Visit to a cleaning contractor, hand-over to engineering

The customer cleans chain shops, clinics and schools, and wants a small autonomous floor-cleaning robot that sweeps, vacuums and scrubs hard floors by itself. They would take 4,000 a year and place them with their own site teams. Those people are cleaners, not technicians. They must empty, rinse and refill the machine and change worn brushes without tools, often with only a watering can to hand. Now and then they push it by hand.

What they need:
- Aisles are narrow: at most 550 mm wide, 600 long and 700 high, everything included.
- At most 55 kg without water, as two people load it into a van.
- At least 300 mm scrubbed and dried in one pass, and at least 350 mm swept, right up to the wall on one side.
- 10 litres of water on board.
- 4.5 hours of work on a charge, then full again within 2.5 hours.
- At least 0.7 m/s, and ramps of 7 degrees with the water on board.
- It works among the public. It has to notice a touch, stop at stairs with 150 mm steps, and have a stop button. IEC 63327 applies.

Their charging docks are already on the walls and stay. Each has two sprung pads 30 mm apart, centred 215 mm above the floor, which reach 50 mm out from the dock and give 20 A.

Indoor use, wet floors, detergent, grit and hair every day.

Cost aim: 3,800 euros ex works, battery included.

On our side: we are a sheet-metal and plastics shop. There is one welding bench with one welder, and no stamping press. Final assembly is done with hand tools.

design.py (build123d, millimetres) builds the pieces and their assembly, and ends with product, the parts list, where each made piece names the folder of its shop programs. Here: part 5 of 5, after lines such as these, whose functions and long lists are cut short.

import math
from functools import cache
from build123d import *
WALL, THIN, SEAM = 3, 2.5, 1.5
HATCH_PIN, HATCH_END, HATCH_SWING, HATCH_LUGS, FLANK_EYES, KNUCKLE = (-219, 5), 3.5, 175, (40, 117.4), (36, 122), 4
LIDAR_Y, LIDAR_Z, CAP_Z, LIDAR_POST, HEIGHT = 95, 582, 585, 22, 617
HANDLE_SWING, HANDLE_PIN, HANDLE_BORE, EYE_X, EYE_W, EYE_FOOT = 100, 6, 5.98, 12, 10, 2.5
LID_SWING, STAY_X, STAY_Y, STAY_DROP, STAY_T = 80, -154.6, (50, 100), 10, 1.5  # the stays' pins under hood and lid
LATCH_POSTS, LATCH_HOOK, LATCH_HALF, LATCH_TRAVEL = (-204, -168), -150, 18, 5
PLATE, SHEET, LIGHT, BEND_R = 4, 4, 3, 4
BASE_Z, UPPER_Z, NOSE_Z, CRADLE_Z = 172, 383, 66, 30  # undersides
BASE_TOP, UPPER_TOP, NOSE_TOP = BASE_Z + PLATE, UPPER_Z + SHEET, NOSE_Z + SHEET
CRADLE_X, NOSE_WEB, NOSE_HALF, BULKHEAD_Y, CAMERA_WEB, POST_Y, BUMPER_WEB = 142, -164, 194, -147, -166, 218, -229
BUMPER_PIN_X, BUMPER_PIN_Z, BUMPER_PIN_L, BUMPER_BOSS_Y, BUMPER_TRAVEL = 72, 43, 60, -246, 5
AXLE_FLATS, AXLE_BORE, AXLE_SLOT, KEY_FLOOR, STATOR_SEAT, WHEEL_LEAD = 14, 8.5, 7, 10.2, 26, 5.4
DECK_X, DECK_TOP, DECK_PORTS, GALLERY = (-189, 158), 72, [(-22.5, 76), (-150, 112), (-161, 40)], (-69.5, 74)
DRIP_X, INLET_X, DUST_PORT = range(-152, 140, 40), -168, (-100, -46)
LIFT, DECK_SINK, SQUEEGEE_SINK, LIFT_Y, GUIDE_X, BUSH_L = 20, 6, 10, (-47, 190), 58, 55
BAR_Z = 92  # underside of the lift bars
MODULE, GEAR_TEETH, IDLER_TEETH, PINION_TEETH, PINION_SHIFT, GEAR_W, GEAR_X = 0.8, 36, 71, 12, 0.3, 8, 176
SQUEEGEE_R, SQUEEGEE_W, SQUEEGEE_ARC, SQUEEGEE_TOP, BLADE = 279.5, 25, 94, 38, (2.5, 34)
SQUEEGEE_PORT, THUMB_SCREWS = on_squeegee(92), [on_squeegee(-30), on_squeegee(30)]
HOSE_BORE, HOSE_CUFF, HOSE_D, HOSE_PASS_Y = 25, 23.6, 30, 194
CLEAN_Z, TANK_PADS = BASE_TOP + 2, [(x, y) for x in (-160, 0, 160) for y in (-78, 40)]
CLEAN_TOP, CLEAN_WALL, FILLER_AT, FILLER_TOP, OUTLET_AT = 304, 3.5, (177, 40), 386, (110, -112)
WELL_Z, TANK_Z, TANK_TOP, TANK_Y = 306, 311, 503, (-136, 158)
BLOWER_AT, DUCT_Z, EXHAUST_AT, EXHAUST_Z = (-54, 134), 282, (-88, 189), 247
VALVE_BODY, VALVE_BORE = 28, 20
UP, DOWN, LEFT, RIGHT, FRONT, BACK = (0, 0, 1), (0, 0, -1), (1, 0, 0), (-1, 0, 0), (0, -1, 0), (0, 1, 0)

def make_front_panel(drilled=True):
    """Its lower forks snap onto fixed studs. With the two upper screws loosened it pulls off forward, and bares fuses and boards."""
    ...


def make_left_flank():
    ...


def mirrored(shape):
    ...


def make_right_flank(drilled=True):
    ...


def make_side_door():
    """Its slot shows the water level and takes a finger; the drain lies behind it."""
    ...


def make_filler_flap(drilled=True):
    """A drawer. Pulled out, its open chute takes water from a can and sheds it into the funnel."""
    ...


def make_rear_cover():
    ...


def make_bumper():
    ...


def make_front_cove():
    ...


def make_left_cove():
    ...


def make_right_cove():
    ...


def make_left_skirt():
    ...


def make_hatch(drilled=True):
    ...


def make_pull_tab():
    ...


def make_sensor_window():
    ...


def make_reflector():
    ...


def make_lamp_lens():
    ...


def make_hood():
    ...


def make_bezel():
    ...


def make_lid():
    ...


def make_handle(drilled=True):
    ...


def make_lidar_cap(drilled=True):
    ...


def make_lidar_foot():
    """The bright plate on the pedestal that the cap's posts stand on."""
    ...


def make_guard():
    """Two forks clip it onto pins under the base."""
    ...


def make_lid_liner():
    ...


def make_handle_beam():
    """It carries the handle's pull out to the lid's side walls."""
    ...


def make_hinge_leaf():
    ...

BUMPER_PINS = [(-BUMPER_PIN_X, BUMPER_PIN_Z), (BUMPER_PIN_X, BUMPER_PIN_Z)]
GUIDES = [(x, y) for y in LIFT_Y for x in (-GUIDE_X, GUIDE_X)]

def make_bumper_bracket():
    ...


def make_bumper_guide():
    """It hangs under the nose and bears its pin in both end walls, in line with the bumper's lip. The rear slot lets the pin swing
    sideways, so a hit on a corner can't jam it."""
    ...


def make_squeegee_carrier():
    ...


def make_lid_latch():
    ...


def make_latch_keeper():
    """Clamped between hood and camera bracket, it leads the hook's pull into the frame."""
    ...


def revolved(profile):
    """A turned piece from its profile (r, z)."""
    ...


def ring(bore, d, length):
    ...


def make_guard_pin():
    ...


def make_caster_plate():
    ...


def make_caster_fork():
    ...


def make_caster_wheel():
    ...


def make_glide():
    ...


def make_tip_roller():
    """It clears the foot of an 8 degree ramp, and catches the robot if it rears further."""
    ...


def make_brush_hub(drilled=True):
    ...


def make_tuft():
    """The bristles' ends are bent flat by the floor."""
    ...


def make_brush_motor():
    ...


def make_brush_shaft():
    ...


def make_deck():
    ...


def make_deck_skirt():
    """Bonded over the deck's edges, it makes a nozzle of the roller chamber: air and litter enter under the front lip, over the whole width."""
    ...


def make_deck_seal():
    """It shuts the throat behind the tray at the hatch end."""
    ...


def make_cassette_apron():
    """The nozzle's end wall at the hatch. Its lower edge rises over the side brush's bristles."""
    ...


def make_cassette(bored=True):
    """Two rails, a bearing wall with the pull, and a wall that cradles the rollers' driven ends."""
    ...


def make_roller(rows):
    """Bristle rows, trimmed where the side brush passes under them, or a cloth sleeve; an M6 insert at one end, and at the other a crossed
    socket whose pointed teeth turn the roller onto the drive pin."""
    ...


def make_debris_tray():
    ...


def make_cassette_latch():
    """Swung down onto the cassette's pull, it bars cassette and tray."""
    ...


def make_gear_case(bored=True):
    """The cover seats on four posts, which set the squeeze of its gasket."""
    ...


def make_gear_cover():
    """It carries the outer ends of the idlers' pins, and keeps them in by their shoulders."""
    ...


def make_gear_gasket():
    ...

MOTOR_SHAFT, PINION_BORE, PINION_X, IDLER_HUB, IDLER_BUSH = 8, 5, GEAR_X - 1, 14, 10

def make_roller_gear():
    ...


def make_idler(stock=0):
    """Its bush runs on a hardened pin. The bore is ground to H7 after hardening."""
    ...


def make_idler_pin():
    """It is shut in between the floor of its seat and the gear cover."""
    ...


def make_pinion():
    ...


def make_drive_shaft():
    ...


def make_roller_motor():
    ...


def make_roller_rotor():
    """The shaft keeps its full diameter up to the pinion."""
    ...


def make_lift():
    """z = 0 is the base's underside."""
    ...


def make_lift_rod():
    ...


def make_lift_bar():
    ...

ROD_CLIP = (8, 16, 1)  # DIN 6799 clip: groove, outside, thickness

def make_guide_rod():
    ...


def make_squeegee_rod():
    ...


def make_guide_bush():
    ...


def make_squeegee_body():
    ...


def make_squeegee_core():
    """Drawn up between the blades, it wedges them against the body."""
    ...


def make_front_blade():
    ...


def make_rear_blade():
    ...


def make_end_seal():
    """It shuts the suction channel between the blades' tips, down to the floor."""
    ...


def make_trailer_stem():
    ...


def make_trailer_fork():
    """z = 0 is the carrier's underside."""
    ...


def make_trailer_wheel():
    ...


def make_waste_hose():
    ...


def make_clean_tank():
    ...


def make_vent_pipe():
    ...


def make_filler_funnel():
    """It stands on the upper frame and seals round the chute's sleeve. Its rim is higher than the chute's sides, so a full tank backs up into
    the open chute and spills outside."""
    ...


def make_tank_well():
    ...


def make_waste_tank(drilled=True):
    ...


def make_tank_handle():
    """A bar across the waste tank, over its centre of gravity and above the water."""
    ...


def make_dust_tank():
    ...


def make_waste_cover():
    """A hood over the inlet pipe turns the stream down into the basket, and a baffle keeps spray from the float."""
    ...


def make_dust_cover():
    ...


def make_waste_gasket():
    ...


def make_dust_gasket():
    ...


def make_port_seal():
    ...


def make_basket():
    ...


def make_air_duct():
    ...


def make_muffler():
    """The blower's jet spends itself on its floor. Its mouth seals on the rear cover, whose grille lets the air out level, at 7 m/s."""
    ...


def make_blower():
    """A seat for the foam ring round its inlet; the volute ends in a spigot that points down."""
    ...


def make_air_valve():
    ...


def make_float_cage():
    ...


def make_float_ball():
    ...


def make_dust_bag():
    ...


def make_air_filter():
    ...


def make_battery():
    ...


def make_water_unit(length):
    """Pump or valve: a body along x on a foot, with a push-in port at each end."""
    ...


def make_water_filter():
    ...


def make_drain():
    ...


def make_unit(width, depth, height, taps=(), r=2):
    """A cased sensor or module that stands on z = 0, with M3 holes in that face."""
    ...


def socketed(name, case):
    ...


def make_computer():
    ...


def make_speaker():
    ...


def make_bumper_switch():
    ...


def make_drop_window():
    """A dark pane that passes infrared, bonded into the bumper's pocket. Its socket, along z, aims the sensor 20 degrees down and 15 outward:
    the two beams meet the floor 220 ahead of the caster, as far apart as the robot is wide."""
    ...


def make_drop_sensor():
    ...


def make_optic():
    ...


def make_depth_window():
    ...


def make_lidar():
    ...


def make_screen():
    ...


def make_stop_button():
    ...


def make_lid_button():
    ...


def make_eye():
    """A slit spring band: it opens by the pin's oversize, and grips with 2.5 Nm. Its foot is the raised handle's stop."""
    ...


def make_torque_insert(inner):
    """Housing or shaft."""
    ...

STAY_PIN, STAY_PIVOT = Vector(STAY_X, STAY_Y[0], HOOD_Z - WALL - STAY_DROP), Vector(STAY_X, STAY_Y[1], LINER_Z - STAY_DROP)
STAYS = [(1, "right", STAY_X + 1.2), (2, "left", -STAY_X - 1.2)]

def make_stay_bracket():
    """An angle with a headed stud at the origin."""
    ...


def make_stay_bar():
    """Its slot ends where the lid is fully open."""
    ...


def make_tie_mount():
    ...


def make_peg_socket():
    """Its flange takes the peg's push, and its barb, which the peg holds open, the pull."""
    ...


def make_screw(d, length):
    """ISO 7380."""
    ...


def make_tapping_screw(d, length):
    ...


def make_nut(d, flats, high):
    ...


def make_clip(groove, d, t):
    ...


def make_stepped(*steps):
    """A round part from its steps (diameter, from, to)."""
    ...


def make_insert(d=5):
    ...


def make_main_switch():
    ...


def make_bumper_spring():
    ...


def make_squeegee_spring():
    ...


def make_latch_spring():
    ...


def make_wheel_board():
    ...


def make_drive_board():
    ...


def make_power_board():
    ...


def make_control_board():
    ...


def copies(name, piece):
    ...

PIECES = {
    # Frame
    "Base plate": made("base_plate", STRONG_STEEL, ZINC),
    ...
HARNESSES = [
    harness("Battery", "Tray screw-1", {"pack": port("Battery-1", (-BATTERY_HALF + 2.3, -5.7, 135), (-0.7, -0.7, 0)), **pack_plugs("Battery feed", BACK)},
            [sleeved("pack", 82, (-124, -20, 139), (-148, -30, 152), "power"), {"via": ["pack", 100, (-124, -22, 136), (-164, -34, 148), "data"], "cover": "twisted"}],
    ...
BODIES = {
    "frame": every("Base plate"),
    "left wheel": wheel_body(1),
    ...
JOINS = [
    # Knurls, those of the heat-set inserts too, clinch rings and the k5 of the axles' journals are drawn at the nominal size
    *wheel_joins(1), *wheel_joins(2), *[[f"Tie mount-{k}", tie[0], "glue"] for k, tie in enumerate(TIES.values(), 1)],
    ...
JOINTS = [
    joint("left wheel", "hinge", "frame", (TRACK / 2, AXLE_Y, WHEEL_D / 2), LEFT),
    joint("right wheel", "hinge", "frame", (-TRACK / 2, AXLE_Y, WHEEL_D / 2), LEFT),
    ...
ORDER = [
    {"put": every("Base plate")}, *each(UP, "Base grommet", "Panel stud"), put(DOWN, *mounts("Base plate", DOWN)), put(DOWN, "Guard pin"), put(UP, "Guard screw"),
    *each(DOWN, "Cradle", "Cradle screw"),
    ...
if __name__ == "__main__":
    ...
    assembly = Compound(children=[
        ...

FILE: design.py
        *copies("Lead potting", ring(WHEEL_LEAD, AXLE_BORE, 8)),  # Lead potting
        *copies("Caster plate", make_caster_plate()),  # Caster plate
        *copies("Caster fork", make_caster_fork()),  # Caster fork
        *copies("Caster wheel", make_caster_wheel()),  # Caster wheel
        *copies("Caster screw", make_screw(4, 8)),  # Caster screw
        *copies("Corner glide", make_glide()),  # Corner glide
        *copies("Glide screw", make_screw(5, 12)),  # Glide screw
        *copies("Tip roller", make_tip_roller()),  # Tip roller
        *copies("Tip screw", make_screw(5, 10)),  # Tip screw
        Location() * make_bumper(),  # Bumper-1
        Location() * make_front_cove(),  # Front cove-1
        *copies("Sensor window", make_sensor_window()),  # Sensor window
        *copies("Reflector", make_reflector()),  # Reflector
        *copies("Lamp lens", make_lamp_lens()),  # Lamp lens
        *copies("Lamp", socketed("Lamp", make_stepped((14, -9, -WALL), (5, -WALL, 4)))),  # Lamp
        Location() * make_bumper_bracket(),  # Bumper bracket-1
        *copies("Bumper guide", make_bumper_guide()),  # Bumper guide
        *copies("Block screw", make_screw(5, 10)),  # Block screw
        *copies("Bumper insert", make_insert()),  # Bumper insert
        *copies("Bumper pin", make_stepped((5, -9.5, 0), (6, 0, BUMPER_PIN_L), (10, BUMPER_PIN_L, BUMPER_PIN_L + 4.5))),  # Bumper pin
        *copies("Bumper spring", make_bumper_spring()),  # Bumper spring
        *copies("Bumper switch", make_bumper_switch()),  # Bumper switch
        *copies("Switch plunger", make_stepped((5, 14, 16), (4, 16, 30.2))),  # Switch plunger
        *copies("Front sensor", socketed("Front sensor", make_unit(36, 20, 22, (-8, 8)))),  # Front sensor
        *copies("Drop window", make_drop_window()),  # Drop window
        *copies("Drop sensor", make_drop_sensor()),  # Drop sensor
        *copies("Front screw", make_screw(3, 8)),  # Front screw
        *copies("Wing screw", make_screw(4, 8)),  # Wing screw
        *copies("Brush motor", make_brush_motor()),  # Brush motor
        *copies("Brush shaft", make_brush_shaft()),  # Brush shaft
        *copies("Brush screw", make_screw(3, 8)),  # Brush screw
        *copies("Brush hub", make_brush_hub()),  # Brush hub
        *copies("Brush magnet", make_stepped((10, 0, 3))),  # Brush magnet
        *copies("Tuft", make_tuft()),  # Tuft
        Location() * make_deck(),  # Deck-1
        Location() * make_deck_skirt(),  # Deck skirt-1
        *copies("Deck seal", make_deck_seal()),  # Deck seal
        *copies("Air valve", make_air_valve()),  # Air valve
        *copies("Valve screw", make_screw(4, 8)),  # Valve screw
        *copies("Gallery plug", make_stepped((5, -6, 0))),  # Gallery plug
        *copies("Water inlet", revolved([(1.2, -4), (2.5, -4), (2.5, 0), (4.5, 0), (4.5, 15), (1.2, 15)])),  # Water inlet
        Location() * make_gear_case(),  # Gear case-1
        *copies("Case screw", make_screw(4, 10)),  # Case screw
        *copies("Roller motor", make_roller_motor()),  # Roller motor
        *copies("Roller rotor", make_roller_rotor()),  # Roller rotor
        *copies("Motor screw", make_screw(4, 8)),  # Motor screw
        *copies("Pinion", make_pinion()),  # Pinion
        *copies("Idler", make_idler()),  # Idler
        *copies("Idler bush", ring(8.05, IDLER_BUSH + 0.03, 10)),  # Idler bush
        *copies("Idler pin", make_idler_pin()),  # Idler pin
        *copies("Roller seal", ring(12, 19.3, 3)),  # Roller seal
        *copies("Roller gear", make_roller_gear()),  # Roller gear
        *copies("Drive shaft", make_drive_shaft()),  # Drive shaft
        *copies("Drive pin", make_stepped((3, 0, 14))),  # Drive pin
        *copies("Shaft clip", make_clip(6, 12, 0.7)),  # Shaft clip
        *copies("Roller bearing outer", ring(12.6, 22, 7)),  # Roller bearing outer
        *copies("Roller bearing inner", ring(8, 12.5, 7)),  # Roller bearing inner
        *copies("Gear cover", make_gear_cover()),  # Gear cover
        *copies("Gear gasket", make_gear_gasket()),  # Gear gasket
        *copies("Cover screw", make_tapping_screw(2.9, 9.5)),  # Cover screw
        Location() * make_cassette(),  # Cassette-1
        *copies("Cassette apron", make_cassette_apron()),  # Cassette apron
        *copies("Front roller", make_roller(12)),  # Front roller
        *copies("Rear roller", make_roller(0)),  # Rear roller
        *copies("Roller pin", make_stepped((20, -20.5, -13.5), (12, -13.5, -12), (7.97, -12, 0), (6, 0, 11))),  # Roller pin
        Location() * make_debris_tray(),  # Debris tray-1
        *copies("Cassette latch", make_cassette_latch()),  # Cassette latch
        *copies("Latch washer", ring(4.3, 9, 0.5)),  # Latch washer
        *copies("Latch pivot", make_screw(4, 10)),  # Latch pivot
        *copies("Lift", make_lift()),  # Lift
        *copies("Lift rod", make_lift_rod()),  # Lift rod
        *copies("Lift screw", make_screw(4, 8)),  # Lift screw
        *copies("Guide bush", make_guide_bush()),  # Guide bush
        *copies("Guide screw", make_screw(4, 10)),  # Guide screw
        *copies("Guide rod", make_guide_rod()),  # Guide rod
        *copies("Squeegee rod", make_squeegee_rod()),  # Squeegee rod
        *copies("Squeegee spring", make_squeegee_spring()),  # Squeegee spring
        *copies("Lift bar", make_lift_bar()),  # Lift bar
        *copies("Rod clip", make_clip(*ROD_CLIP)),  # Rod clip
        *copies("Rod screw", make_screw(5, 10)),  # Rod screw
        Location() * make_squeegee_carrier(),  # Squeegee carrier-1
        *copies("Squeegee body", make_squeegee_body()),  # Squeegee body
        *copies("Squeegee core", make_squeegee_core()),  # Squeegee core
        *copies("Front blade", make_front_blade()),  # Front blade
        *copies("Rear blade", make_rear_blade()),  # Rear blade
        *copies("End seal", make_end_seal()),  # End seal
        *copies("Core insert", make_insert()),  # Core insert
        *copies("Thumb screw", make_stepped((5, -12, 0), (10, 0, 7.5), (20, 7.5, 11.5))),  # Thumb screw
        *copies("Squeegee caster stem", make_trailer_stem()),  # Squeegee caster stem
        *copies("Squeegee caster fork", make_trailer_fork()),  # Squeegee caster fork
        *copies("Squeegee caster wheel", make_trailer_wheel()),  # Squeegee caster wheel
        *copies("Stem screw", make_screw(5, 8)),  # Stem screw
        Location() * make_guard(),  # Guard-1
        *copies("Guard pin", make_guard_pin()),  # Guard pin
        *copies("Guard screw", make_screw(5, 12)),  # Guard screw
        Location() * make_clean_tank(),  # Clean tank-1
        *copies("Tank pad", make_stepped((30, 0, CLEAN_Z - BASE_TOP))),  # Tank pad
        Location() * make_filler_funnel(),  # Filler funnel-1
        *copies("Vent pipe", make_vent_pipe()),  # Vent pipe
        *copies("Drain", make_drain()),  # Drain
        *copies("Empty sensor", socketed("Empty sensor", make_stepped((28, 0, 16), (38, CLEAN_Z - BASE_Z, 8)))),  # Empty sensor
        *copies("Full sensor", socketed("Full sensor", make_unit(30, 11, 25.5, (-11, 11)))),  # Full sensor
        *copies("Level screw", make_screw(3, 8)),  # Level screw
        *copies("Outlet grommet", revolved([(7.7, -2), (13, -2), (13, 0), (10.15, 0), (10.15, CLEAN_WALL), (10.8, CLEAN_WALL), (9.6, 6), (7.7, 6)])),  # Outlet grommet
        *copies("Water filter", make_water_filter()),  # Water filter
        *copies("Pump", make_water_unit(70)),  # Pump
        *copies("Valve", make_water_unit(30)),  # Valve
        Location() * make_tank_well(),  # Tank well-1
        Location() * make_air_duct(),  # Air duct-1
        *copies("Blower", make_blower()),  # Blower
        *copies("Blower screw", make_tapping_screw(4.2, 13)),  # Blower screw
        Location() * make_waste_hose(),  # Waste hose-1
        *copies("Dust hose", ring(HOSE_CUFF, HOSE_D, WELL_Z - DECK_TOP - VALVE_BODY - 3)),  # Dust hose
        Location() * make_muffler(),  # Muffler-1
        *copies("Port seal", make_port_seal()),  # Port seal
        Location() * make_waste_tank(),  # Waste tank-1
        *copies("Tank handle", make_tank_handle()),  # Tank handle
        *copies("Tank screw", make_screw(4, 10)),  # Tank screw
        Location() * make_waste_cover(),  # Waste cover-1
        *copies("Waste gasket", make_waste_gasket()),  # Waste gasket
        Location() * make_basket(),  # Basket-1
        *copies("Float cage", make_float_cage()),  # Float cage
        *copies("Float ball", make_float_ball()),  # Float ball
        Location() * make_dust_tank(),  # Dust tank-1
        Location() * make_dust_cover(),  # Dust cover-1
        *copies("Dust gasket", make_dust_gasket()),  # Dust gasket
        *copies("Dust bag", make_dust_bag()),  # Dust bag
        *copies("Air filter", make_air_filter()),  # Air filter
        *copies("Battery", make_battery()),  # Battery
        *copies("Battery screw", make_screw(5, 10)),  # Battery screw
        *copies("Wheel board", make_wheel_board()),  # Wheel board
        *copies("Drive board", make_drive_board()),  # Drive board
        *copies("Power board", make_power_board()),  # Power board
        *copies("Control board", make_control_board()),  # Control board
        *copies("Standoff", ring(3, 4.2, 8)),  # Standoff
        *copies("Board screw", make_screw(3, 6)),  # Board screw
        *copies("Computer", make_computer()),  # Computer
        *copies("Speaker", make_speaker()),  # Speaker
        *copies("Stereo camera", make_unit(132, 25, 28, (-30, 30))),  # Stereo camera
        *copies("Optic", make_optic()),  # Optic
        *copies("Depth window", make_depth_window()),  # Depth window
        *copies("Depth camera", make_unit(132, 6.6, 42, (-30, 30))),  # Depth camera
        *copies("Camera screw", make_screw(3, 8)),  # Camera screw
        *copies("Charge block", make_unit(60, 30, 14, (-22, 22), 4)),  # Charge block
        *copies("Charge contact", make_unit(20, 22, 1.5)),  # Charge contact
        *copies("Charge screw", make_screw(3, 8)),  # Charge screw
        *copies("Main switch", make_main_switch()),  # Main switch
        *copies("Switch nut", make_nut(16, 19, 3)),  # Switch nut
        *copies("Tie mount", make_tie_mount()),  # Tie mount
        Location() * make_front_panel(),  # Front panel-1
        Location() * make_left_flank(),  # Left flank-1
        Location() * make_right_flank(),  # Right flank-1
        Location() * make_rear_cover(),  # Rear cover-1
        *copies("Peg socket", make_peg_socket()),  # Peg socket
        Location() * make_side_door(),  # Side door-1
        Location() * make_filler_flap(),  # Filler flap-1
        *copies("Chute screw", make_screw(3, 6)),  # Chute screw
        *copies("Chute nut", make_nut(3, 5.5, 2.4)),  # Chute nut
        *copies("Shell screw", make_screw(4, 8)),  # Shell screw
        *copies("Panel stud", make_stepped((4, -6, 0), (5.5, 0, 3.1), (8.5, 3.1, 5.5))),  # Panel stud
        *copies("Flank screw", make_screw(4, 8)),  # Flank screw
        Location() * make_left_skirt(),  # Left skirt-1
        Location() * make_left_cove(),  # Left cove-1
        Location() * make_hatch(),  # Hatch-1
        Location() * make_right_cove(),  # Right cove-1
        *copies("Pull tab", make_pull_tab()),  # Pull tab
        *copies("Hatch magnet", make_stepped((10, 0, 3))),  # Hatch magnet
        *copies("Hatch pin", make_stepped((3, -90, -KNUCKLE), (3.08, -KNUCKLE, 0), (5, 0, 1))),  # Hatch pin
        Location() * make_hood(),  # Hood-1
        *copies("Hood plug", make_stepped((12.6, -WALL - 1, 0), (16, 0, 1.5))),  # Hood plug
        *copies("Hood screw", make_screw(4, 10)),  # Hood screw
        Location() * make_latch_keeper(),  # Latch keeper-1
        Location() * make_bezel(),  # Bezel-1
        *copies("Bezel screw", make_tapping_screw(2.9, 13)),  # Bezel screw
        Location() * make_lid(),  # Lid-1
        Location() * make_lid_liner(),  # Lid liner-1
        *copies("Lid pad", make_stepped((30, 0, 20))),  # Lid pad
        *copies("Lid insert", make_insert(4)),  # Lid insert
        *copies("Liner screw", make_screw(4, 10)),  # Liner screw
        *copies("Hinge leaf", make_hinge_leaf()),  # Hinge leaf
        *copies("Leaf screw", make_screw(4, 12)),  # Leaf screw
        *copies("Hinge screw", make_screw(4, 12)),  # Hinge screw
        *copies("Hinge housing", make_torque_insert(False)),  # Hinge housing
        *copies("Hinge shaft", make_torque_insert(True)),  # Hinge shaft
        *copies("Right stay bracket", make_stay_bracket()),  # Right stay bracket
        *copies("Left stay bracket", mirrored(make_stay_bracket())),  # Left stay bracket
        *copies("Stay bar", make_stay_bar()),  # Stay bar
        *copies("Right stay stud", make_stay_bracket()),  # Right stay stud
        *copies("Left stay stud", mirrored(make_stay_bracket())),  # Left stay stud
        *copies("Stay screw", make_screw(4, 10)),  # Stay screw
        *copies("Stay nut", make_nut(4, 7, 3.2)),  # Stay nut
        Location() * make_lid_latch(),  # Lid latch-1
        *copies("Latch spring", make_latch_spring()),  # Latch spring
        *copies("Slider washer", ring(3.2, 9, 0.8)),  # Slider washer
        *copies("Slider screw", make_tapping_screw(2.9, 9.5)),  # Slider screw
        *copies("Lidar", make_lidar()),  # Lidar
        *copies("Lidar foot", make_lidar_foot()),  # Lidar foot
        *copies("Lidar cap", make_lidar_cap()),  # Lidar cap
        *copies("Lidar screw", make_screw(3, 16)),  # Lidar screw
        *copies("Screen", make_screen()),  # Screen
        *copies("Stop button", make_stop_button()),  # Stop button
        *copies("Stop nut", make_nut(16, 19, 3)),  # Stop nut
        *copies("Lid button", make_lid_button()),  # Lid button
        Location() * make_handle(),  # Handle-1
        *copies("Handle eye", make_eye()),  # Handle eye
        *copies("Handle beam", make_handle_beam()),  # Handle beam
        *copies("Eye nut", make_nut(5, 8, 4.7)),  # Eye nut
        *copies("Handle pin", make_stepped((HANDLE_PIN, 0, 44))),  # Handle pin
    ])

    product = {
        "name": "Autonomous floor cleaning robot",
        "yearly": 4000,
        "pieces": PIECES,
        "bodies": BODIES,
        "joins": JOINS,
        "joints": JOINTS,
        "couples": [
            {"follows": "rear idler", "drive": "rear shaft", "ratio": -GEAR_TEETH / IDLER_TEETH, "between": ["Idler-2", "Roller gear-2"]},
            {"follows": "roller motor", "drive": "rear idler", "ratio": -IDLER_TEETH / PINION_TEETH, "between": ["Pinion-1", "Idler-2"]},
            {"follows": "front idler", "drive": "rear idler", "ratio": -1, "between": ["Idler-1", "Idler-2"]},
            {"follows": "front shaft", "drive": "front idler", "ratio": -IDLER_TEETH / GEAR_TEETH, "between": ["Roller gear-1", "Idler-1"]},
        ],
        "drives": [
            {"joint": "left wheel", "by": ["Stator-1", "Magnet ring-1"], "rated": 5.5, "peak": 12, "speed": 560},
            {"joint": "right wheel", "by": ["Stator-2", "Magnet ring-2"], "rated": 5.5, "peak": 12, "speed": 560},
            {"joint": "side brush", "by": ["Brush motor-1", "Brush shaft-1"], "rated": 0.5, "peak": 1.2, "speed": 900},
            {"joint": "rear shaft", "by": ["Roller motor-1", "Roller rotor-1"], "rated": 1.15, "peak": 2.3, "speed": 5400},  # for both rollers
            {"joint": "deck lift", "by": ["Lift-1", "Lift rod-1"], "rated": 250, "peak": 300, "speed": 10},
            {"joint": "squeegee lift", "by": ["Lift-2", "Lift rod-2"], "rated": 250, "peak": 300, "speed": 10},
        ],
        "tools": [{"on": "Waste tank-1", "at": (50, 10, 400), "payload_kg": 10}],
        "rolls": {"along": FRONT, "wheels": [["left wheel", "Tyre-1"], ["right wheel", "Tyre-2"], ["caster wheel", "Caster wheel-1"]]},
        "springs": [
            *[{"copy": f"Bumper spring-{k}", "from": ["frame", (x, BUMPER_WEB, z)], "to": ["bumper", (x, BUMPER_BOSS_Y, z)]} for k, (x, z) in enumerate(BUMPER_PINS, 1)],
            *[{"copy": f"Squeegee spring-{k}", "from": ["squeegee lift", (*at, BAR_Z)], "to": ["squeegee float", (*at, SQUEEGEE_TOP + LIGHT)]}
              for k, at in enumerate(GUIDES[2:], 1)],
            # A stretch hose, cuffed onto a spigot at each end, which follows the deck like a soft spring
            {"copy": "Dust hose-1", "from": ["frame", (*DUST_PORT, WELL_Z - 2)], "to": ["deck float", (*DUST_PORT, DECK_TOP + VALVE_BODY + 1)]},
            {"copy": "Latch spring-1", "from": ["lid", (0, LATCH_HOOK + 18, 514)], "to": ["lid latch", (0, LATCH_HOOK + 2, 514)]},
        ],
        "followers": [
            *[{"joint": f"{name} switch", "between": [f"Switch plunger-{k}", "Bumper-1"], "toward": -1} for k, name in ((1, "left"), (2, "right"))],
            *[{"joint": f"{name} roller", "between": [f"{name.title()} roller-1", f"Drive pin-{k}"], "pushed": True} for k, name in ((1, "front"), (2, "rear"))],
        ],
        "loops": [{"type": "slot", "between": [f"{side} stay", "frame"], "at": (x, STAY_PIN.Y, STAY_PIN.Z), "axis": LEFT,
                   "along": tuple((STAY_PIN - STAY_PIVOT).normalized())} for _, side, x in STAYS],
        "stops": [{"joint": "lid", "at": LID_SWING, "between": [f"Stay bar-{k}", f"{side.title()} stay bracket-1"]} for k, side, _ in STAYS]
        + [{"joint": "handle", "at": HANDLE_SWING, "between": ["Handle-1", "Handle eye-1"]}],
        "bends": [["Waste hose-1", "Squeegee body-1"]],  # the hose is cuffed onto the squeegee's spigot and flexes with it
        "harnesses": HARNESSES,
        "order": ORDER,
        "show": [
            {"move": {"deck lift": LIFT, "squeegee lift": LIFT}, "seconds": 0.6},
            {"move": {"roll": 150}, "seconds": 0.7},
            {"move": {"deck lift": 0, "squeegee lift": 0}, "seconds": 0.5},
            {"move": {"deck lift": -DECK_SINK, "deck float": DECK_SINK, "squeegee lift": -SQUEEGEE_SINK, "squeegee float": SQUEEGEE_SINK}, "seconds": 0.3},
            {"move": {"roll": 650, "side brush": 1440, "rear shaft": -3600}, "seconds": 2.6, "steady": True},
            {"move": {"lid latch": LATCH_TRAVEL}, "seconds": 0.3},
            {"move": {"lid": LID_SWING, "hatch": 100, "filler": 30}, "seconds": 1.2},
        ],
        "carries": [{"on": ["Waste tank-1"], "newtons": 100}],
        "spec": {"size": [None, None, HEIGHT], "grams": 48000, "volts": 25.6, "watts": 225, "run_hours": 4.5,
                 "flows": [{"of": "air", "bar": 0.15, "in": (*SQUEEGEE_PORT, SQUEEGEE_TOP + 5), "out": (*BLOWER_AT, DUCT_Z + 6), "bore": 15}]},
    }
